People in flats with no dryer and no garden dry one or two machine loads indoors, and then want the rack out of sight. They need a free-standing folding clothes drying rack that takes little floor, holds everything from socks to a long dress, and stores in the gap beside a wardrobe. One adult opens and folds it without tools or loose parts, and carries it folded and upright. It stands on polished floors, often with a child about, and is damp for much of its life. It must not mark the washing or the floor, and it mates with nothing but the floor.

The maker is a tube and wire goods factory. Final assembly is by hand in simple fixtures, and there is money for only a few new plastic moulds.

| Item | Target or limit |
|---|---|
| Yearly volume | 150,000 |
| Works cost, packed | At most €12 |
| New plastic moulds | At most 5 |
| Floor space, open | At most 950 x 750 mm |
| Height, all lines level | At most 1,450 mm, for short users |
| Folded | At most 60 mm thick, 750 mm wide, 1,500 mm long |
| Mass | At most 7 kg |
| Drying line | At least 20 m, lines at least 45 mm apart |
| Load | 20 kg of wet washing, evenly spread, no lasting bend |
| One side only | 5 kg spread over one side, the rest empty: does not tip |
| Long garment | 1,300 mm long, hangs clear of the floor |
| Accidental folding | Resists a 10 N push at whatever releases it |
| Life | 2,000 openings |

The designer's answer:

### What the washing does to the frame

The 20 kg of washing weighs about 200 N. With 39 lines that is 5.1 N a line. The rack weighs about 60 N, so each of four feet carries (200 + 60) / 4 = 65 N. A polished floor gives no dependable friction, so the frame must hold its own feet.

### An A with three tiers

Two U-shaped tube legs are hinged at the top. Two wings hang from the hinge, two more from the legs, and a folding shelf links the legs below.

| Question | Option | At the brief's limits | Result |
|---|---|---|---|
| Tiers | One | 20 m in 0.7 m lines is 29 lines; 28 gaps of 45 mm make 1,260 mm | Too deep |
| | Two | 15 lines each at 65 mm make 910 mm | Fits, but the legs still need a tie |
| | Three, the tie being one | 39 lines within 841 mm | Chosen |
| Keeping the feet together | Stop in the hinge | With the washing hung near the hinge, 100 N x 316 mm, on two stops at 20 mm radius: 790 N each | Heavy hinge |
| | Tie 853 mm below it | 31,600 / 853 = 37 N | Chosen |
| Legs | One inside the other | Thinner pack, but two widths of leg and fittings | Loses on cost |
| | Equal, side by side | One width; pack still under 60 mm | Chosen |
| Tube | Aluminium | Saves 1.5 kg of the legs' 2.3 kg, which the mass limit doesn't need | Loses on cost |
| | Steel | About 6 kg in all | Chosen |

The legs lean 13.5 degrees each, which puts the feet 632 mm apart. The load on a top wing centres 224 mm from the middle, 92 mm inside the feet.

### Fitting it all into 60 mm

Each leg passes 12 mm beside the axle, so the closed tubes lie 24 mm apart and leave room for feet about 21 mm thick. Outside the tube axis come half a button (2.75 mm), a strut (4 mm) and a wing's side wire (5.5 mm): 12 + 12.25 = 24.25 mm a side. The top wings therefore sit 22.5 mm off the axle, and hang parallel to the legs when dropped. The pack is 2 x (22.5 + 2.75) = 50.5 mm thick.

### One hinge moulding for four places

The bearing face of a hinge half lies in the plane of the tube axes. Two halves, one turned round, meet face to face and leave both legs the same width. A shoulder rivet is the axle: its 43.1 mm shoulder is 0.6 mm longer than the two discs and the bush, so setting it can't clamp the hinge. That leaves damp polyamide 0.6 / 42.5 = 1.4% to swell; soaked PA6 can grow by 2 to 3%, so a longer shoulder has to be settled before release.

### Wings that prop at two heights

A wing held only by the hinge would need a lock there. Instead a U of 4 mm wire stands under each wing. The side wires lie on steps in its arms, and a rail stops it from swinging outward. Seated at the next rail inward, it raises a top wing by 22.6 degrees. The outer bar is then 1,458 mm up, and a long dress pegged along it clears the floor once the middle wing on that side is dropped. A taller frame would do this too, but it would lift every line.

The raised position is the hard one. The strut takes about 107 N, or 53 N an arm; each arm, 187 mm to its step, buckles at about 740 N. Six lines lie outside the strut and bend each side wire by 2,360 N·mm, which on 16.3 mm³ is 144 MPa. Wire of 4.5 mm would sag 2.2 times as far, so the wings get 5.5 mm.

The strut ends are swaged flat and pass keyholes in the legs at one angle only, far from any working position. Dropped struts rest on buttons in the legs, and the wings rest on the struts.

### A shelf that ties, carries and locks

From the middle to each leg pivot is 217 mm. Four spaces give a pitch of 54.3 mm; five would give 43.4 mm, under the limit.

The left half ends in rings round the centre rail of the right half. Each ring leaves a gap of 2.3 mm, and the rail is 3.5 mm thick, so it can't escape. The right half runs one pitch further, and its last rail lies on the left half's side wires. Washing spread over the shelf presses this stop harder.

With the shelf's 67 N on the seven rails between the legs, the moment at the middle is (33.3 x 4 - 9.5 x 6) x 54.3 / 2 = 2,070 N·mm a side. On 4.5 mm wire (8.95 mm³) that is 231 MPa. Wire of 4 mm would reach 329 MPa, too near the 355 MPa yield.

Two curls on the right half snap under the left half's side wires and resist a push from below. A finger eye at each end of the last rail releases them.

### Legs

The legs are 16 x 1 mm tube. Even as a free lever from foot to top strut, an upright sees 65 N x sin 13.5° x 1,164 mm = 17,700 N·mm, or 106 MPa on 166 mm³; the tie relieves it. The pivot holes are in the inner wall, on the neutral axis. Pivot wires reach at least 13.5 mm into the tube and stop at most 1.5 mm short of its far wall, so they can't work out.

### Pieces and how they are made

| Piece | Material | Process | What it asks |
|---|---|---|---|
| Legs | S235 tube | Rotary-draw bending, drilling, powder coat | One radius, 48 mm |
| Frames, rails, struts | S355 wire, 3.5 to 5.5 mm | Cut or CNC bent from coil, powder coat | Few wire sizes |
| Grids | The same wire | Cross-wire resistance welding | All rails on one side |
| Hinge half, bush, button | PA6 | Injection moulding | Thin, cored walls; draft |
| Foot | PP | Injection moulding | Hollow corner, snap lips |
| Axle, stud | C10C, zinc plated | Cold heading, set at assembly | Shoulders |

Bought parts are 4 x 22 semi-tubular rivets to DIN 6791 and M4 washers to ISO 7089. The cost aim rules out springs and stainless wire. The left floor bar also carries a headed stud, 7.1 mm high.

### Putting it together

1. Weld the grids. Thread the shelf's centre rail through the closed rings, weld it, and coat the linked halves together.
2. Fit each leg with feet, buttons and riveted hinge halves, and rivet the stud into the left one.
3. Stand the legs disc to disc, ease the uprights apart, and put in the shelf and middle wings.
4. Add the top wings, bushes, washers and axles, and set the axles.
5. Spring the struts through their keyholes and seat them.

### Check against the brief

| Target | Verdict |
|---|---|
| 150,000 a year | Not shown: the processes suit it, but 600,000 feet, as many hinge halves and 1.2 million buttons a year need cycle times and cavities worked out |
| €12 | Not costed; plain steel, shared mouldings and no springs serve it, but pieces, coating, assembly and packing must be priced before release |
| Moulds | Met: 4 |
| Floor space | Met: 841 x 672 mm |
| Height, lines level | Met: 1,314 mm |
| Folded | Met: 51 x 672 x 1,340 mm |
| Mass | Met: about 6 kg |
| Line | Met: 23.4 m, at least 54.3 mm apart |
| 20 kg spread | Met by calculation: 231 MPa at most in the wires worked out here, against 355 |
| One side only | Met: load centre 92 mm inside the feet |
| 1,300 mm garment | Met at 1,458 mm, top wing raised and middle wing dropped |
| 10 N push | To be tested; estimate 17 N, and 11 to 23 N with wire tolerances |
| 2,000 openings | To be tested; the wire pivots run paint on paint |
| Damp | Not shown: the tube bores are bare steel and drain to the floor; they need a coat inside, and worn pivots a corrosion test |
| No marks | To be tested: soles on polished floor, worn paint on wet cloth |
| Child about | Open: finger gaps at struts, wings and shelf must be worked out |

These weak spots stay open, and the buyer has still to be asked about them:

- **Point loads:** 20 N at the middle of a rail gives 20 x 600 / 8 / 4.2 = 357 MPa even with its ends held rigid, so about 2 kg on one point bends it. About 3 kg on one corner of a top wing is estimated to do the same. Rails of 4 mm would see 239 MPa; the wing's side wires must grow too, unless the buyer settles for spread loads only.
- **No latch on the pack:** it stays shut by weight when carried upright, but the wings swing out if it is tilted far. A captive catch is still to be drawn.
- **Dropped wings:** a top wing let go from level strikes its buttons with an estimated 105 N each, close to what they bear. The buttons must be made stronger; the pack has 9.5 mm to spare for thicker ones.

design.py (build123d, millimetres) builds the pieces and their assembly, and ends with product, the parts list, where each made piece names the folder of its shop programs. Its other words: bodies: what moves as one, the first standing still; joins: how the copies of a body hold; joints: a tree, each at 0 in the pose drawn; after: joints that move first; holds_by: the pair that keeps a setting, or hand, or load; lifted: off the floor for this move; stops: copies that meet at the end of a range; loops: pins that close a linkage; followers: pushed along until they touch; order: each copy with the way it comes from, and how far; show: about six seconds of the product at work; set: formed after fitting; limbs: a latch, tab or flap that bends as part of its piece; carries: the load of its use; yearly: how many are made in a year; spec: the ratings, loads, sizes and flows of such a product; turn: leaves its place by turning.

FILE: design.py
"""Folding A-frame tower clothes airer: two tube legs, four propped wings and a linked bottom shelf."""
from math import acos, asin, atan2, cos, degrees, radians, sin, sqrt, tan

from build123d import *


# Legs; a station is measured down the leg from the top axle
TUBE, TUBE_BEND = 16, 48
TUBE_WALL = 1
SPREAD = 13.5  # each leg, from upright
LEG_OFFSET = 12  # a leg passes beside the axle, so that the closed legs lie side by side
LEG_Y, LEG_END = 323.5, 1304
LEG_TOP = 25
RIVET_AT, TOP_STRUT_AT, WING_AT, MIDDLE_STRUT_AT, SHELF_AT = 49, 140, 444, 541, 880
BUTTONS_AT, STUD_Y = (320, 677), -142  # the dropped struts lie on the buttons
PIVOT_Y, PIVOT_HOLE = LEG_Y + 6, 4.7  # the wire ends reach across the tube's bore
NOTCH, NOTCH_AT = 3.7, 2.6  # two notches along the tube make a strut's hole a keyhole
DRAIN = 3  # under the middle of each floor bar

# Grids; the rails are welded under the side wires
RAIL, PIVOT_WIRE, WING_WIRE, SHELF_WIRE = 3.5, 4, 5.5, 4.5  # struts and the rails that turn in the legs are of pivot wire
CORNER, PIVOT_BEND, SHELF_BEND, END_CHAMFER, OVERHANG = 8.5, 6, 7, 0.4, 3
GRID_Y, RING_Y = 300, 293  # side wires; the ringed half of the shelf nests inside the other
WING_DROP, SHELF_DROP = (WING_WIRE + RAIL) / 2, (SHELF_WIRE + RAIL) / 2
WING_PIVOT_DROP, SHELF_PIVOT_DROP = (WING_WIRE + PIVOT_WIRE) / 2, (SHELF_WIRE + PIVOT_WIRE) / 2
WING_PITCH = 64.5
SHELF_PITCH = (SHELF_AT * sin(radians(SPREAD)) + LEG_OFFSET * cos(radians(SPREAD))) / 4
TOP_RAILS = [31 + k * WING_PITCH for k in range(6)]
MIDDLE_RAILS = [k * WING_PITCH for k in (-1, 1, 2, 3)]
RING_RAILS = [k * SHELF_PITCH for k in (1, -1, -2)]
EYE_RAILS = [k * SHELF_PITCH for k in (1, -1, -2, -3)]
TOP_RISE, NECK_ANGLE = 22.5, 35  # a top wing lies above the axle and slopes down to it
MIDDLE_TILT = 1.5
CRANK, CRANK_ANGLE, CRANK_Y = 10.5, 60, 308.5  # the shelf hangs below its pivots
KNEE, EYE_AT = -4 * SHELF_PITCH, -5 * SHELF_PITCH  # the centre rail, on which the two halves are linked, and the last rail
RING_R, RING_SWEEP = 11.5, 265  # 2.3 is left between tip and neck, so the centre rail can't leave the ring
EYE_R, EYE_OUT = 12.5, 20  # the last rail ends in two flat finger eyes, whose tips lie on the ring frame

# Child lock: the side wires of the right half curl down round the last rail and lean inward, so that they snap under the ring frame
CURL_R, CURL_SWEEP, CURL_LEAN = 6, 170, 16

# Struts; the arms pass outside the side wires, the hooks inside
ARM_Y, HOOK_Y, HOOK_RISE, HOOK = 309.5, 288.5, 24, 14
STRUT_Y = LEG_Y + 5.5
FLAT_L, FLAT_W, FLAT_T, FLAT_RUN = 5, 1.96 * PIVOT_WIRE, 0.4 * PIVOT_WIRE, 1.2 * PIVOT_WIRE  # the swaged ends lock behind the tube's wall
KEYED_AT = {"Top strut": 65, "Middle strut": 160}  # they pass the keyholes only at this angle from the hanging pose, far from any rest

# Top hinges
DRAFT = 1
DISC, DISC_H, DISC_EDGE, DISC_GAP = 45, 10.5, 2, 0.7
RIM, WEB, HUB, RIB, RIBS = 2, 2.2, 11, 1.3, 6
SOCKET, SOCKET_START, SOCKET_END, SOCKET_EDGE = 20.5, 9.5, 71, 0.5
SOCKET_BORE = TUBE + 1.2  # at its mouth
GRIP, GRIP_LEAD = TUBE + 0.3, 3  # the coated tube slides in between six lands without draft, and the rivet draws two of them onto it
BLEND_AT, BLEND_ANGLE, CHEEKS = 38, 3, SOCKET + 0.3  # the socket swells into the face of its disc
RIVET, RIVET_GRIP, RIVET_HEAD, RIVET_HEAD_H, RIVET_BORE = 4, 19.5, 7.5, 1.4, 2.8  # DIN 6791, semi-tubular
RIVET_ROLL, RIVET_ROLL_H = 6.4, 1
RIVET_HOLE, RIVET_SEAT = RIVET + 0.3, RIVET_HEAD + 0.6
AXLE_HEAD, AXLE_HEAD_H = 9, 2.2
AXLE, AXLE_HOLE, TAIL, TAIL_HEAD, TAIL_HEAD_H = 6, 6.5, 4, 6.5, 1.6
WASHER, WASHER_BORE, WASHER_H = 9, 4.3, 0.8  # ISO 7089 M4
BUSH, BUSH_HOLE, BUSH_H, FLANGE, FLANGE_H, FLANGE_EDGE = 12, 6.3, 21.5, 22, 2.5, 1  # carries both top wings
SHOULDER = 2 * DISC_H + BUSH_H + 0.6  # end play for three mouldings that swell when damp
WING_EYE_R, WING_EYE_SWEEP = (BUSH + WING_WIRE) / 2 + 0.3, 285
WING_SHIFT = WING_WIRE / 2 + 0.2  # the eyes of the two top wings lie side by side

# Feet and buttons
FOOT_ARM, FOOT_R, FOOT_CORNER, FOOT_SIDE, FOOT_DRAFT = 74, 10, 12, 4.5, 0.6
SOLE = 2  # the wall on the floor is so much thicker
FOOT_WALL, FOOT_SEAT, FOOT_RIB, LIP, LIP_H, LEAD_IN = 2.6, TUBE + 0.04, 1.6, 0.25, 3, 1  # the seat grips the coat
CLAW, CLAW_AT, CLAW_L, CLAW_H, WINDOW = 0.6, 44.5, 7, 3.2, 1.6  # two claws over the floor bar
PEG, PEG_HOLE, PEG_IN = 3.9, 4.2, 3.5  # enters a hole in the bend
BEND_APEX = TUBE_BEND * (sqrt(2) - 1)
BUTTON, BUTTON_H, BUTTON_TIP, BUTTON_BASE, BUTTON_BASE_H = 5.5, 15, 1, 7, 1.2
STEM_HOLE, STEM_L, BUTTON_ROOT = BUTTON + 0.3, 4, 0.5  # the stem is as thick as the peg
BARB, BARB_AT, BARB_LAND, BARB_LEAD = 0.6, TUBE_WALL + 0.35, 0.8, 35  # the barbs open behind the coated wall
SLIT, SLIT_H = 1.6, 7  # the button's barbs spring on two prongs

# The stud on the left floor bar is a shoulder rivet with a mushroom head
STUD_HEAD, STUD_HEAD_H, STUD_NECK, STUD_NECK_H = 7.5, 1.6, 4.5, 5.5
STUD_TAIL, STUD_HOLE, STUD_SET, STUD_SET_H = 3, 3.3, 5, 1.2  # through both walls, and peened under the bar


def tilted(x, z, angle):
    """A place at x, z whose +X is raised by the angle."""
    return Pos(x, 0, z) * Rot(0, -angle, 0)


def point(place, x=0, y=0, z=0):
    return (place * Pos(x, y, z)).position


# Places on the right side; the left side is the same, turned half round
SIDES = LEFT, RIGHT = Rot(0, 0, 180), Rot(0, 0, 0)
HEIGHT = FOOT_R - point(tilted(0, 0, SPREAD), LEG_OFFSET, 0, -LEG_END - SOLE).Z
LEG = tilted(0, HEIGHT, SPREAD)


def on_leg(station, angle=0):
    at = point(LEG, LEG_OFFSET, 0, -station)
    return tilted(at.X, at.Z, angle)


def propped(station, wing, rail_x):
    """A strut's place and its length to the step, which lies under the side wire and against that rail."""
    reach = point(wing, rail_x, 0, -WING_DROP) - point(on_leg(station), y=wing.position.Y)
    apart = (RAIL + PIVOT_WIRE) / 2
    angle = atan2(reach.Z, reach.X) + asin(apart / reach.length)
    slope = angle + radians(wing.orientation.Y)
    short = (apart * cos(slope) + WING_PIVOT_DROP - WING_DROP) / sin(slope)
    return on_leg(station, degrees(angle)), sqrt(reach.length**2 - apart**2) - short


TOP_WING = Pos(0, WING_SHIFT, HEIGHT + TOP_RISE)
MIDDLE_WING = on_leg(WING_AT, MIDDLE_TILT) * Pos(0, 0, WING_PIVOT_DROP)
TOP_STRUT, TOP_STEP = propped(TOP_STRUT_AT, TOP_WING, TOP_RAILS[2])
MIDDLE_STRUT, MIDDLE_STEP = propped(MIDDLE_STRUT_AT, MIDDLE_WING, MIDDLE_RAILS[2])

# The left half of the shelf hangs by its rings on the centre rail of the right half, whose last rail lies on the left half
SHELF_TILT = degrees(asin(SHELF_DROP / (4 * SHELF_PITCH)))
RING_HALF = LEFT * on_leg(SHELF_AT, SHELF_TILT) * Pos(0, 0, SHELF_PIVOT_DROP - CRANK)
EYE_HALF = on_leg(SHELF_AT, -SHELF_TILT) * Pos(0, 0, SHELF_PIVOT_DROP - CRANK)
RING_CENTRE = point(EYE_HALF, KNEE, 0, -RING_R)

INNER_HOLES = [
    *[(s, PIVOT_HOLE) for s in (TOP_STRUT_AT, WING_AT, MIDDLE_STRUT_AT, SHELF_AT)],
    *[(s + way * NOTCH_AT, NOTCH) for s in (TOP_STRUT_AT, MIDDLE_STRUT_AT) for way in (1, -1)],
    *[(s, STEM_HOLE) for s in BUTTONS_AT],
]
ARMS = Rot(45, 0, 0), Rot(-45, 0, 0)  # a foot opens toward +Z; its upright and its floor arm each run along their own Z
CORNERS = [Pos(LEG_OFFSET, way * LEG_Y, -LEG_END) * Rot(0, 0, 90 + way * 90) * ARMS[1] for way in (1, -1)]


def leg_path():
    corners = [(-LEG_Y, LEG_TOP), (-LEG_Y, LEG_END), (LEG_Y, LEG_END), (LEG_Y, LEG_TOP)]
    with BuildLine() as path:
        FilletPolyline([(LEG_OFFSET, y, -s) for y, s in corners], radius=TUBE_BEND)
    return path.wire()


def frame_path(start, reach, half, tail=None):
    """A U that is open toward -X; the tail goes on from both its ends."""
    with BuildLine() as path:
        FilletPolyline((start, -half), (reach, -half), (reach, half), (start, half), radius=CORNER)
        if tail:
            add(tail)
            mirror(tail, Plane.XZ)
    return path.wire()


def top_frame_path():
    slope = radians(NECK_ANGLE)
    knee = (TOP_RISE * cos(slope) - WING_EYE_R) / sin(slope)
    start = knee + CORNER * tan(slope / 2)
    with BuildLine(Plane.XZ.offset(GRID_Y)) as tail:
        bend = JernArc((start, 0), (-1, 0), CORNER, NECK_ANGLE)
        neck = Line(bend @ 1, (-WING_EYE_R * sin(slope), WING_EYE_R * cos(slope) - TOP_RISE))
        JernArc(neck @ 1, neck % 1, WING_EYE_R, WING_EYE_SWEEP)
    return frame_path(start, TOP_RAILS[-1] + WING_PITCH, GRID_Y, tail.edges())


def middle_frame_path():
    return frame_path(MIDDLE_RAILS[0] - OVERHANG, MIDDLE_RAILS[-1] + WING_PITCH, GRID_Y)


def ring_frame_path():
    """A steep neck seats the centre rail in the ring's crown."""
    rise = acos(1 - SHELF_DROP / SHELF_BEND)
    neck = point(RING_HALF.inverse(), *RING_CENTRE).X + 2 * SHELF_BEND * sin(rise)
    with BuildLine(Plane.XZ.offset(RING_Y)) as ring:
        up = JernArc((neck, 0), (-1, 0), SHELF_BEND, -degrees(rise))
        over = JernArc(up @ 1, up % 1, SHELF_BEND, degrees(rise))
        JernArc(over @ 1, over % 1, RING_R, RING_SWEEP)
    return frame_path(neck, RING_RAILS[0] + SHELF_PITCH, RING_Y, ring.edges())


def eye_frame_path():
    with BuildLine(Plane(Pos(EYE_AT, -GRID_Y) * Rot(90 + CURL_LEAN, 0, 0))) as curl:
        JernArc((0, 0), (-1, 0), CURL_R, CURL_SWEEP)
    return frame_path(EYE_AT, EYE_RAILS[0] + SHELF_PITCH, GRID_Y, curl.edges())


def eye_rail_path():
    """Each end turns back in a half circle, and is welded under the side wire a second time."""
    turn = GRID_Y + EYE_OUT - EYE_R
    with BuildLine() as path:
        eye = JernArc((0, -turn), (0, -1), EYE_R, 180)
        Line(eye @ 1, (2 * EYE_R, OVERHANG - RING_Y))
        mirror(about=Plane.XZ)
        Line((0, -turn), (0, turn))
    return path.wire()


def cross_path(corners):
    """A wire that is symmetric about XZ, from its corners on the -Y side."""
    with BuildLine() as path:
        FilletPolyline(corners + [(x, -y, z) for x, y, z in reversed(corners)], radius=PIVOT_BEND)
    return path.wire()


def strut_path(step):
    top = step + HOOK_RISE
    return cross_path([(0, -STRUT_Y, 0), (0, -ARM_Y, 0), (step, -ARM_Y, 0), (step, -HOOK_Y, 0), (top, -HOOK_Y, 0), (top, -HOOK_Y, -HOOK)])


def cranked_rail_path():
    run = CRANK / tan(radians(CRANK_ANGLE)) / 2
    return cross_path([(0, -PIVOT_Y, CRANK), (0, -CRANK_Y - run, CRANK), (0, -CRANK_Y + run, 0)])


def rail_path(half):
    return Wire([Line((0, -half), (0, half)).edge()])


WIRES = {  # centre line and diameter
    "Top frame": (top_frame_path(), WING_WIRE),
    "Middle frame": (middle_frame_path(), WING_WIRE),
    "Ring frame": (ring_frame_path(), SHELF_WIRE),
    "Eye frame": (eye_frame_path(), SHELF_WIRE),
    "Rail": (rail_path(GRID_Y + OVERHANG), RAIL),
    "Short rail": (rail_path(RING_Y + OVERHANG), RAIL),
    "Eye rail": (eye_rail_path(), RAIL),
    "Pivot rail": (rail_path(PIVOT_Y), PIVOT_WIRE),
    "Cranked rail": (cranked_rail_path(), PIVOT_WIRE),
    "Top strut": (strut_path(TOP_STEP), PIVOT_WIRE),
    "Middle strut": (strut_path(MIDDLE_STEP), PIVOT_WIRE),
}


def make_wire(path, d):
    with BuildPart() as wire:
        with BuildSketch(Plane(path @ 0, z_dir=path % 0)):
            Circle(d / 2)
        sweep(path=path)
        chamfer(wire.faces().filter_by(GeomType.PLANE).edges(), END_CHAMFER)
    return wire.part


def make_strut(name):
    with BuildPart() as strut:
        add(make_wire(*WIRES[name]))
        with Locations((0, STRUT_Y), (0, -STRUT_Y)):
            Box(FLAT_W, 2 * (FLAT_L + FLAT_RUN), FLAT_W, mode=Mode.SUBTRACT)
        with BuildPart():
            end = Plane(Rot(0, KEYED_AT[name], 0) * Plane.XZ.location)
            with BuildSketch(end.offset(STRUT_Y - FLAT_L - FLAT_RUN)):
                Circle(PIVOT_WIRE / 2)
            with BuildSketch(end.offset(STRUT_Y - FLAT_L), end.offset(STRUT_Y)):
                Rectangle(FLAT_W, FLAT_T)
            loft(ruled=True)
            mirror(about=Plane.XZ)
    return strut.part


def make_right_leg():
    path = leg_path()
    with BuildPart() as leg:
        with BuildSketch(Plane(path @ 0, z_dir=path % 0)):
            Circle(TUBE / 2)
            Circle(TUBE / 2 - TUBE_WALL, mode=Mode.SUBTRACT)
        sweep(path=path)
        with BuildSketch(Plane.XZ):
            for station, d in INNER_HOLES:
                with Locations((LEG_OFFSET, -station)):
                    Circle(d / 2)
        extrude(amount=LEG_Y, both=True, mode=Mode.SUBTRACT)
        with BuildSketch(Plane.XZ), Locations((LEG_OFFSET, -RIVET_AT)):
            Circle(RIVET_HOLE / 2)
        extrude(amount=LEG_Y + TUBE, both=True, mode=Mode.SUBTRACT)
        with Locations((LEG_OFFSET, 0, -TUBE / 2 - LEG_END)):
            Cylinder(DRAIN / 2, TUBE / 2, mode=Mode.SUBTRACT)
        with Locations(*CORNERS):  # for the pegs of the feet
            Cylinder(PEG_HOLE / 2, 2 * BEND_APEX, mode=Mode.SUBTRACT)
    return leg.part


def make_left_leg():
    with BuildPart() as leg:
        add(make_right_leg())
        with Locations((LEG_OFFSET, -STUD_Y, -LEG_END)):
            Cylinder(STUD_HOLE / 2, 2 * TUBE, mode=Mode.SUBTRACT)
    return leg.part


def socket_plane(station):
    return Plane((LEG_OFFSET, station, 0), x_dir=(1, 0, 0), z_dir=(0, -1, 0))


def hinge_bore():
    """The room for the tube, which is pushed in between the lands until it stands on a rib."""
    with BuildPart() as bore:
        with BuildSketch(socket_plane(SOCKET_END)):
            Circle(SOCKET_BORE / 2)
        extrude(amount=SOCKET_END, taper=DRAFT / 2)
        with BuildPart(mode=Mode.INTERSECT):
            for station, across in ((SOCKET_END, SOCKET_BORE + 0.2), (SOCKET_END - GRIP_LEAD, GRIP), (0, GRIP)):
                with BuildSketch(socket_plane(station)):
                    RegularPolygon(across / 2, 6, major_radius=False)
            loft(ruled=True)
        with BuildSketch(socket_plane(LEG_TOP)):
            Rectangle(RIM, SOCKET)
        extrude(amount=LEG_TOP, taper=-DRAFT / 2, mode=Mode.SUBTRACT)
        Cylinder(DISC / 2, SOCKET, mode=Mode.SUBTRACT)
        Cylinder(DISC / 2 + RIM, SOCKET, align=(Align.CENTER, Align.CENTER, Align.MAX), mode=Mode.SUBTRACT)
    return bore.part


def make_hinge_half():
    """The disc stands on its bearing face, z = 0; the socket runs along +Y."""
    with BuildPart() as half:
        with BuildSketch(socket_plane(SOCKET_END)):
            Circle(SOCKET / 2)
        extrude(amount=SOCKET_END - BLEND_AT)
        with BuildSketch(socket_plane(BLEND_AT)):
            Circle(SOCKET / 2)
        extrude(amount=BLEND_AT, taper=-BLEND_ANGLE)
        with BuildSketch(), Locations((LEG_OFFSET, 0)):  # flat cheeks, flush with the faces of the discs
            Rectangle(CHEEKS, 3 * SOCKET_END)
        extrude(amount=DISC_H, both=True, taper=DRAFT, mode=Mode.INTERSECT)
        chamfer(half.faces().sort_by(Axis.Y)[-1].edges(), SOCKET_EDGE)
        with BuildSketch():  # room for the other disc
            Circle(DISC / 2 + DISC_GAP)
        extrude(amount=-DISC, taper=-DRAFT, mode=Mode.SUBTRACT)
        Box(2 * DISC, 2 * SOCKET_START, DISC, align=(Align.CENTER, Align.CENTER, Align.MAX), mode=Mode.SUBTRACT)
        with BuildPart() as disc:
            with BuildSketch():
                Circle(DISC / 2)
            extrude(amount=DISC_H, taper=DRAFT)
            fillet(disc.faces().sort_by(Axis.Z)[-1].edges(), DISC_EDGE)
        with BuildSketch():  # pockets between hub, ribs and rim
            Circle(DISC / 2 - RIM)
            Circle(HUB / 2, mode=Mode.SUBTRACT)
            with PolarLocations(DISC / 4, RIBS):
                Rectangle(DISC / 2, RIB, mode=Mode.SUBTRACT)
        extrude(amount=DISC_H - WEB, taper=DRAFT, mode=Mode.SUBTRACT)
        with BuildSketch():
            Circle(AXLE_HOLE / 2)
        extrude(amount=DISC_H, taper=DRAFT / 2, mode=Mode.SUBTRACT)
        add(hinge_bore(), mode=Mode.SUBTRACT)
        with Locations(*[Pos(LEG_OFFSET, RIVET_AT) * Rot(a, 0, 0) * Pos(0, 0, SOCKET / 2) for a in (0, 180)]):
            CounterBoreHole(RIVET_HOLE / 2, RIVET_SEAT / 2, (SOCKET - RIVET_GRIP) / 2, SOCKET / 2)
    return half.part


def make_bush():
    with BuildPart() as bush:
        with BuildSketch():
            Circle(FLANGE / 2)
        extrude(amount=FLANGE_H)
        fillet(bush.edges().sort_by(Axis.Z)[0], FLANGE_EDGE)
        with BuildSketch(Plane.XY.offset(FLANGE_H)):
            Circle(BUSH / 2)
        extrude(amount=BUSH_H - FLANGE_H, taper=DRAFT / 2)
        with BuildSketch():
            Circle(BUSH_HOLE / 2)
        extrude(amount=BUSH_H, taper=-DRAFT / 2, mode=Mode.SUBTRACT)
    return bush.part


def domed(corners, top, bottom=0):
    """A round piece from its corners (r, z), with a dome of that height on the first, and on the last if given."""
    with BuildPart() as piece:
        with BuildSketch(Plane.XZ):
            with BuildLine():
                Polyline(corners)
                tips = (0, corners[0][1] + top), (0, corners[-1][1] - bottom)
                TangentArc(tips[0], corners[0], tangent=(1, 0))
                if bottom:
                    TangentArc(tips[1], corners[-1], tangent=(1, 0))
                Line(*tips)
            make_face()
        revolve(axis=Axis.Z)
    return piece.part


def make_rivet():
    """As set: the hollow end is rolled over."""
    end = -RIVET_GRIP - RIVET_ROLL_H
    with BuildPart() as rivet:
        add(domed([(RIVET_HEAD / 2, 0), (RIVET / 2, 0), (RIVET / 2, -RIVET_GRIP), (RIVET_ROLL / 2, -RIVET_GRIP), (RIVET_ROLL / 2, end), (0, end)], RIVET_HEAD_H))
        with Locations((0, 0, end)):
            Cylinder(RIVET_BORE / 2, RIVET, mode=Mode.SUBTRACT)
        fillet(rivet.faces().sort_by(Axis.Z)[0].edges(), 0.8 * RIVET_ROLL_H)
    return rivet.part


def make_axle():
    """A shoulder rivet: the washer is set against the shoulder, so the hinge stays free."""
    end = -SHOULDER - WASHER_H
    corners = [(AXLE_HEAD / 2, 0), (AXLE / 2, 0), (AXLE / 2, -SHOULDER), (TAIL / 2, -SHOULDER), (TAIL / 2, end), (TAIL_HEAD / 2, end)]
    return domed(corners, AXLE_HEAD_H, TAIL_HEAD_H)


def make_washer():
    with BuildPart() as washer:
        Cylinder(WASHER / 2, WASHER_H, align=(Align.CENTER, Align.CENTER, Align.MIN))
        Hole(WASHER_BORE / 2)
    return washer.part


def make_button():
    """The stop of a folded wing. Its base is a saddle on the tube, and its barbs follow the bore."""
    peg = [(BUTTON / 2, BUTTON_H - BUTTON_TIP), (BUTTON / 2, BUTTON_BASE_H)]
    base = [(BUTTON_BASE / 2, BUTTON_BASE_H), (BUTTON_BASE / 2, -BARB_AT), (0, -BARB_AT)]
    with BuildPart() as button:
        add(domed(peg + base, BUTTON_TIP))
        fillet(button.faces().filter_by(Plane.XY).sort_by(Axis.Z)[-1].inner_wires()[0].edges(), BUTTON_ROOT)
        with BuildSketch(Plane.XY.offset(-BARB_AT)):  # the barbs stand out only the way the prongs give
            SlotOverall(BUTTON + 2 * BARB, BUTTON, rotation=90)
        extrude(amount=-BARB_LAND)
        extrude(button.faces().sort_by(Axis.Z)[0], amount=STEM_L - BARB_AT - BARB_LAND, taper=BARB_LEAD)
        with BuildPart(mode=Mode.SUBTRACT):  # room for the tube's wall, round the stem
            with BuildSketch(Plane.XZ), Locations((0, -TUBE / 2)):
                Circle(TUBE / 2)
                Circle(TUBE / 2 - BARB_AT, mode=Mode.SUBTRACT)
            extrude(amount=BUTTON_BASE, both=True)
            Cylinder(BUTTON / 2, TUBE, mode=Mode.SUBTRACT)
        with BuildSketch(Plane.YZ):
            SlotOverall(2 * SLIT_H, SLIT, rotation=90)
        extrude(amount=BUTTON_BASE, both=True, mode=Mode.SUBTRACT)
    return button.part


def make_stud():
    """As set: its neck stands on the floor bar."""
    end = -STUD_NECK_H - TUBE
    corners = [(STUD_HEAD / 2, 0), (STUD_NECK / 2, 0), (STUD_NECK / 2, -STUD_NECK_H), (STUD_TAIL / 2, -STUD_NECK_H), (STUD_TAIL / 2, end), (STUD_SET / 2, end)]
    return domed(corners, STUD_HEAD_H, STUD_SET_H)

def foot_body(r, corner):
    """The square corner round a bend, r off the tube's axis, with round edges and sides that open upward."""
    far, tip, taper = 2 * FOOT_ARM, -r * sqrt(2), tan(radians(FOOT_DRAFT))
    with BuildPart() as body:
        with BuildSketch(Plane.YZ) as side:
            Polygon((0, tip), (far, far + tip), (-far, far + tip), align=None)
            fillet(side.vertices().sort_by(Axis.Y)[0], corner)
        extrude(amount=2 * r, both=True)
        with BuildSketch(Plane.XZ):
            Polygon([(way * (r + (z - BEND_APEX) * taper), z) for way, z in ((-1, -far), (1, -far), (1, far), (-1, far))], align=None)
        extrude(amount=far, both=True, mode=Mode.INTERSECT)
        fillet([e for e in body.edges() if e.center().Z < FOOT_ARM and abs(e.center().X) > r / 2], 0.93 * r)
    return body.part


def foot_opening():
    """All that lies beyond the foot's rim: the inside of the bend, and the ends of the arms."""
    far = 3 * FOOT_ARM
    inner, outer = (point(ARMS[1], 0, y, FOOT_ARM) for y in (-FOOT_SIDE, FOOT_R + 2 * SOLE))
    rim = [(inner.Y, inner.Z), (outer.Y, outer.Z), (far, outer.Z), (far, far)]
    with BuildPart() as opening:
        with BuildSketch(Plane.YZ) as side:
            Polygon((0, FOOT_SIDE * sqrt(2)), *rim, *[(-y, z) for y, z in reversed(rim)], align=None)
            fillet(side.vertices().sort_by(Axis.Y)[0], TUBE_BEND - FOOT_SIDE)
        extrude(amount=far, both=True)
    return opening.part


def foot_room():
    """The hollow corner with its rib and peg, and the seat of the tube with its lips and claws."""
    end, mouth = FOOT_ARM + 1, FOOT_SEAT / 2 - LIP
    lip = [(mouth, 0), (mouth, LIP_H), (mouth + LEAD_IN, 2 * LIP_H), (mouth + LEAD_IN, TUBE)]
    with BuildPart() as room:
        add(foot_body(FOOT_R - FOOT_WALL, FOOT_CORNER - FOOT_WALL))
        with BuildSketch(Plane.XY.offset(-FOOT_CORNER)):
            Rectangle(2 * FOOT_R, FOOT_RIB)
        extrude(amount=FOOT_CORNER + BEND_APEX, taper=DRAFT / 2, mode=Mode.SUBTRACT)
        with BuildLine():
            FilletPolyline(point(ARMS[0], z=end), (0, 0, 0), point(ARMS[1], z=end), radius=TUBE_BEND)
        with BuildSketch(Plane(ARMS[0]).offset(end)):
            Circle(FOOT_SEAT / 2)
            Polygon(*lip, *[(-x, y) for x, y in reversed(lip)], align=None)
        sweep()
        with BuildSketch(Plane.XY.offset(-FOOT_CORNER)):
            Circle(PEG / 2)
        extrude(amount=FOOT_CORNER + BEND_APEX - TUBE / 2 + PEG_IN, taper=DRAFT / 2, mode=Mode.SUBTRACT)
        with BuildPart(mode=Mode.SUBTRACT):
            with BuildSketch(Plane(ARMS[1])):
                tip = FOOT_SEAT / 2 - CLAW
                Polygon((tip, -CLAW_H), (tip, -CLAW_H - CLAW), (tip + CLAW, -FOOT_SIDE), (FOOT_R - 1, -FOOT_SIDE), (FOOT_R - 1, -CLAW_H), align=None)
                mirror(about=Plane.YZ)
            extrude(amount=FOOT_ARM, dir=point(ARMS[1], z=1))
            with Locations((0, CLAW_AT)):
                Box(2 * FOOT_R, CLAW_L, 2 * FOOT_ARM, mode=Mode.INTERSECT)
    return room.part


def foot_windows():
    """The openings in the sole through which the mould forms the undersides of the claws."""
    with BuildPart() as windows:
        with BuildSketch(Plane.XY.offset(FOOT_ARM * 0.75)), GridLocations(FOOT_SEAT - WINDOW + 0.1, 0, 2, 1), Locations((0, CLAW_AT)):
            Rectangle(WINDOW, CLAW_L)
        extrude(amount=-FOOT_ARM / 2, taper=-DRAFT)
        split(bisect_by=Plane(point(ARMS[1], y=-CLAW_H), z_dir=point(ARMS[1], y=1)))
    return windows.part


def make_foot():
    with BuildPart() as foot:
        with Locations(point(ARMS[0], z=-SOLE)):
            add(foot_body(FOOT_R, FOOT_CORNER))
        add(foot_opening(), mode=Mode.SUBTRACT)
        add(foot_room(), mode=Mode.SUBTRACT)
        add(foot_windows(), mode=Mode.SUBTRACT)
    return foot.part


if __name__ == "__main__":
    wire = {name: make_strut(name) if name in KEYED_AT else make_wire(*WIRES[name]) for name in WIRES}
    half, bush, axle, washer, rivet = make_hinge_half(), make_bush(), make_axle(), make_washer(), make_rivet()
    foot, button = make_foot(), make_button()
    legs = [side * LEG for side in SIDES]
    ends = [leg * Pos(LEG_OFFSET, way * LEG_Y) * Rot(-way * 90, 0, 0) * Rot(0, 0, 90 - way * 90) for leg in legs for way in (1, -1)]
    axles = [side * Pos(0, LEG_Y + DISC_H, HEIGHT) * Rot(-90, 0, 0) for side in SIDES]
    assembly = Compound(children=[
        legs[0] * make_left_leg(),  # Left leg-1
        legs[1] * make_right_leg(),  # Right leg-1
        *[leg * Pos(0, way * LEG_Y) * Rot(-90, 0, 0) * half for leg in legs for way in (1, -1)],  # Hinge half
        *[end * Pos(0, RIVET_AT, RIVET_GRIP / 2) * rivet for end in ends],  # Rivet
        *[place * axle for place in axles],  # Axle
        *[place * Pos(0, 0, -2 * DISC_H - BUSH_H) * bush for place in axles],  # Bush
        *[place * Pos(0, 0, -SHOULDER - WASHER_H) * washer for place in axles],  # Washer
        *[leg * corner * foot for leg in legs for corner in CORNERS],  # Foot
        *[end * Pos(0, s, -TUBE / 2) * Rot(180, 0, 0) * button for end in ends for s in BUTTONS_AT],  # Button
        legs[0] * Pos(LEG_OFFSET, -STUD_Y, STUD_NECK_H + TUBE / 2 - LEG_END) * make_stud(),  # Stud-1
        *[side * TOP_WING * wire["Top frame"] for side in SIDES],  # Top frame
        *[side * TOP_WING * Pos(x, 0, -WING_DROP) * wire["Rail"] for side in SIDES for x in TOP_RAILS],  # Rail
        *[side * TOP_STRUT * wire["Top strut"] for side in SIDES],  # Top strut
        *[side * MIDDLE_WING * wire["Middle frame"] for side in SIDES],  # Middle frame
        *[side * MIDDLE_WING * Pos(x, 0, -WING_DROP) * wire["Rail"] for side in SIDES for x in MIDDLE_RAILS],  # Rail
        *[side * MIDDLE_WING * Pos(0, 0, -WING_PIVOT_DROP) * wire["Pivot rail"] for side in SIDES],  # Pivot rail
        *[side * MIDDLE_STRUT * wire["Middle strut"] for side in SIDES],  # Middle strut
        RING_HALF * wire["Ring frame"],  # Ring frame-1
        *[RING_HALF * Pos(x, 0, -SHELF_DROP) * wire["Short rail"] for x in RING_RAILS],  # Short rail
        EYE_HALF * wire["Eye frame"],  # Eye frame-1
        *[EYE_HALF * Pos(x, 0, -SHELF_DROP) * wire["Rail"] for x in (*EYE_RAILS, KNEE)],  # Rail
        EYE_HALF * Pos(EYE_AT, 0, -SHELF_DROP) * wire["Eye rail"],  # Eye rail-1
        *[place * Pos(0, 0, -SHELF_PIVOT_DROP) * wire["Cranked rail"] for place in (RING_HALF, EYE_HALF)],  # Cranked rail
    ])


def made(name, material, finish, **more):
    return {name: {"folder": name.lower().replace(" ", "_"), "material": material, "finish": finish, **more}}


def copies(name, first, count=1):
    return [f"{name}-{n}" for n in range(first, first + count)]


WHITE, BLACK = "#ecebe0 paint", "#262628 plastic"
WIRE_STEEL = "structural steel S355"
NAMES, LEGS = {1: "left", 2: "right"}, {1: "Left leg-1", 2: "Right leg-1"}
GRIDS = {  # the frame first, then its rails
    **{f"{NAMES[n]} top wing": [f"Top frame-{n}", *copies("Rail", 6 * n - 5, 6)] for n in NAMES},
    **{f"{NAMES[n]} middle wing": [f"Middle frame-{n}", *copies("Rail", 4 * n + 9, 4), f"Pivot rail-{n}"] for n in NAMES},
    "left shelf": ["Ring frame-1", *copies("Short rail", 1, 3), "Cranked rail-1"],
    "right shelf": ["Eye frame-1", *copies("Rail", 21, 5), "Eye rail-1", "Cranked rail-2"],
}
LINK_RAILS = EYE_RAIL, CENTRE_RAIL = "Eye rail-1", "Rail-25"  # these two are welded in last
CATCHES = {"front catch": 1, "rear catch": -1}

# Poses, as degrees from the level setting: (wing, strut) for each tier
UNHOOKED = {"top": (15, 16), "middle": (18, 18.6)}  # held up by hand, on the way
FOLDED = {"top": (-76.62, -128.7), "middle": (-76.8, -118.6)}  # struts on the buttons, wings on the struts
OVER_SEAT = {"top": (49, 42.5), "middle": UNHOOKED["middle"]}  # likewise by hand
RAISED = {"top": (22.6, 26.25), "middle": (0, 0)}  # the top struts stand against the next rail inward
HIGHEST = {"top": 100.9, "middle": 97.4}
SHELF_FOLD = -180.65  # the cranked rails meet, and the legs lie side by side
LEGS_RANGE, RING_HALF_RANGE = [-27, 0.1], [-78.2, 0.1]  # both follow the link; the legs spread a little more at dead centre
LAUNDRY = 200  # newtons, spread evenly over all lines


def pose(tiers):
    return {f"{side} {tier} {kind}": a for side in NAMES.values() for tier in tiers for kind, a in zip(("wing", "strut"), tiers[tier])}


def struts_down(tiers):
    return {tier: (wing, FOLDED[tier][1]) for tier, (wing, _) in tiers.items()}


def hinge(name, n, place, **more):
    """A positive angle raises the outer end."""
    side = SIDES[n - 1]
    return {"name": name, "type": "hinge", "on": f"{NAMES[n]} leg", "moves": name, "at": point(side * place), "axis": point(side, y=-1), **more}


def wing_joints(n, tier, wing_place, strut_place):
    wing, strut = f"{NAMES[n]} {tier} wing", f"{NAMES[n]} {tier} strut"
    return [  # a wing is lifted before its strut can be dropped; the range is given with the strut down
        hinge(wing, n, wing_place, range=[FOLDED[tier][0], HIGHEST[tier]], after={strut: FOLDED[tier][1]}, holds_by=[GRIDS[wing][0], f"{tier.title()} strut-{n}"]),
        # a bail that swings freely from the buttons to about 50 above its seat; seated, it is a prop wedged against a rail
        hinge(strut, n, strut_place, slack=True),
    ]


def up_leg(n):
    return point(SIDES[n - 1] * Rot(0, -SPREAD, 0), z=1)


def unhook(n):
    """A strut leaves its seat inward, under the side wires, and then downward."""
    return [point(SIDES[n - 1], -36, 0, -1.5), [0, 0, -40]]


def leg_steps(n):
    steps = [{"put": [LEGS[n]]}]
    for k, way in enumerate((-1, 1) if n == 1 else (1, -1)):
        steps += [
            {"put": [f"Foot-{2 * n - 1 + k}"], "from": Vector(0, way, 0) - up_leg(n), "travel": 60},
            {"put": copies("Button", 4 * n - 3 + 2 * k, 2), "from": [0, -way, 0], "travel": 20},
            {"put": [f"Hinge half-{2 * n - 1 + k}"], "from": up_leg(n), "travel": 60},
            {"put": [f"Rivet-{2 * n - 1 + k}"], "from": [0, way, 0], "travel": 40},
        ]
    return steps + [{"put": ["Stud-1"], "from": up_leg(n), "travel": 30}] * (n == 1)


def axle_steps(n, way):
    return [
        {"put": [f"Bush-{n}"], "path": [[0, -way * 22, 0], [0, 0, -60]]},
        {"put": [f"Washer-{n}"], "from": [0, -way, 0], "travel": 8},
        {"put": [f"Axle-{n}"], "from": [0, way, 0], "travel": 60},
    ]


def catch(name, way):
    """A side wire of the ring frame springs inward from its last rail as the curl passes it."""
    box = [[KNEE - 2 * RING_R, way * (RING_Y - SHELF_WIRE), -3 * RING_R], [RING_RAILS[-1] - RAIL, way * (RING_Y + SHELF_WIRE), RING_R]]
    return {"name": name, "of": "Ring frame-1", "box": box, "at": point(RING_HALF, RING_RAILS[-1] - RAIL, way * RING_Y), "axis": [0, 0, way], "range": [0, 1.2]}


product = {
    "name": "Folding tower clothes airer",
    "yearly": 150000,
    "pieces": {
        **made("Left leg", "mild steel S235", WHITE),
        **made("Right leg", "mild steel S235", WHITE),
        **{k: v for name in WIRES for k, v in made(name, WIRE_STEEL, WHITE).items()},
        **made("Hinge half", "PA6", BLACK),
        **made("Bush", "PA6", BLACK),
        **made("Foot", "PP", BLACK),
        **made("Button", "PA6", BLACK),
        **made("Axle", "cold-heading steel C10C", "zinc steel", set=True),
        **made("Stud", "cold-heading steel C10C", "zinc steel", set=True),
        "Rivet": {"bought": "semi-tubular rivet DIN 6791 4x22", "material": "cold-heading steel C10C", "finish": "zinc steel", "set": True},
        "Washer": {"bought": "ISO7089 M4"},
    },
    "bodies": {  # axles, bushes and washers are free to turn by themselves, and are counted with a leg
        **{f"{NAMES[n]} leg": [LEGS[n], f"Axle-{n}", f"Bush-{n}", f"Washer-{n}", *copies("Button", 4 * n - 3, 4)]
           + [c for piece in ("Hinge half", "Rivet", "Foot") for c in copies(piece, 2 * n - 1, 2)] for n in NAMES},
        **GRIDS,
        **{f"{NAMES[n]} {tier} strut": [f"{tier.title()} strut-{n}"] for n in NAMES for tier in FOLDED},
    },
    "joins": [
        *[[rail, frame, "weld"] for frame, *rails in GRIDS.values() for rail in rails],  # resistance welds at the crossings
        *[[c, LEGS[n], "snap"] for n in LEGS for c in copies("Foot", 2 * n - 1, 2) + copies("Button", 4 * n - 3, 4)],
        ["Stud-1", LEGS[1], "stake"],
        *[[f"Axle-{n}", f"Washer-{n}", "stake"] for n in LEGS],
        *[[*pair, "stake"] for pair in zip(copies("Rivet", 1, 4), copies("Hinge half", 1, 4))],  # through socket and tube
    ],
    "joints": [
        # the centre rail is captive in the two rings; it runs round their inside, about this axis, so that the halves fold flat
        {"name": "right shelf", "type": "hinge", "on": "left shelf", "moves": "right shelf", "at": RING_CENTRE, "axis": [0, -1, 0],
         "range": [SHELF_FOLD, 0], "after": pose(FOLDED), "lifted": True, "holds_by": ["Ring frame-1", "Eye frame-1"]},
        hinge("left shelf", 1, on_leg(SHELF_AT), range=RING_HALF_RANGE, after=pose(FOLDED), lifted=True),
        {"name": "legs", "type": "hinge", "on": "left leg", "moves": "right leg", "at": [0, 0, HEIGHT], "axis": [0, -1, 0],
         "range": LEGS_RANGE, "after": pose(FOLDED), "lifted": True},
        *[j for n in NAMES for j in wing_joints(n, "top", LEG, TOP_STRUT) + wing_joints(n, "middle", on_leg(WING_AT), MIDDLE_STRUT)],
    ],
    "loops": [{"between": ["right leg", "right shelf"], "at": point(on_leg(SHELF_AT)), "axis": [0, 1, 0]}],
    "limbs": [catch(name, way) for name, way in CATCHES.items()],
    "followers": [{"joint": name, "between": [name, "Eye frame-1"], "toward": -1} for name in CATCHES],
    "stops": [
        {"joint": "right shelf", "at": 0, "between": [EYE_RAIL, "front catch"]},
        {"joint": "right shelf", "at": SHELF_FOLD, "between": copies("Cranked rail", 1, 2)},
        *[{"joint": f"{NAMES[n]} {tier} strut", "at": 0, "between": [f"{tier.title()} strut-{n}", GRIDS[f"{NAMES[n]} {tier} wing"][3]]}
          for n in NAMES for tier in FOLDED],  # a seated strut stands against the third rail of its wing
    ],
    "order": [
        *[{"group": name, "steps": [{"put": [frame]}, {"put": [r for r in rails if r not in LINK_RAILS], "from": [0, 0, -1], "travel": 30}]}
          for name, (frame, *rails) in GRIDS.items()],
        *[{"group": f"{NAMES[n]} leg", "steps": leg_steps(n)} for n in NAMES],
        {"group": "shelf", "steps": [  # the centre rail goes through the closed rings and is welded; the linked halves are coated together
            {"put": ["@right shelf"]},
            {"put": [EYE_RAIL], "path": [[6, 0, -0.5], [0, 0, -30]]},
            {"put": ["@left shelf"], "turn": {"at": RING_CENTRE, "axis": [0, 1, 0], "angle": -30}, "from": [0, 0, -1], "travel": 60},
            {"put": [CENTRE_RAIL], "from": [0, -1, 0], "travel": 620},
        ]},
        {"put": ["@left leg"]},
        {"put": ["@right leg"], "from": [1, 0, 0], "travel": 100},
        # the legs stand disc to disc with no axles yet; a fixture eases their free uprights apart once, for all the pivot rails
        {"put": ["@shelf", "@left middle wing", "@right middle wing"], "from": [0, 0, -1], "travel": 60},
        *[{"put": [f"@{NAMES[n]} top wing"], "from": point(SIDES[n - 1], x=1), "travel": 60} for n in NAMES],
        *axle_steps(1, -1),
        *axle_steps(2, 1),
        # a strut's arms are squeezed, and its flats spring through the keyholes; then it is turned and seated
        *[{"put": [f"{strut}-{n}" for strut in KEYED_AT], "path": unhook(n)} for n in NAMES],
    ],
    "show": [
        {"move": pose(UNHOOKED), "seconds": 0.5},
        {"move": pose(struts_down(UNHOOKED)), "seconds": 0.5},
        {"move": pose(FOLDED), "seconds": 0.7},
        {"move": {"right shelf": SHELF_FOLD}, "seconds": 1.3},
        {"move": {"right shelf": 0}, "seconds": 1.2},
        {"move": pose(struts_down(OVER_SEAT)), "seconds": 0.8},
        {"move": pose(OVER_SEAT), "seconds": 0.6},
        {"move": pose(RAISED), "seconds": 0.7},
    ],
    "carries": [{"on": grid, "newtons": LAUNDRY * len(grid) / sum(map(len, GRIDS.values()))} for grid in GRIDS.values()],
    "spec": {"size": [850, 668, 1310], "grams": 6200},
}
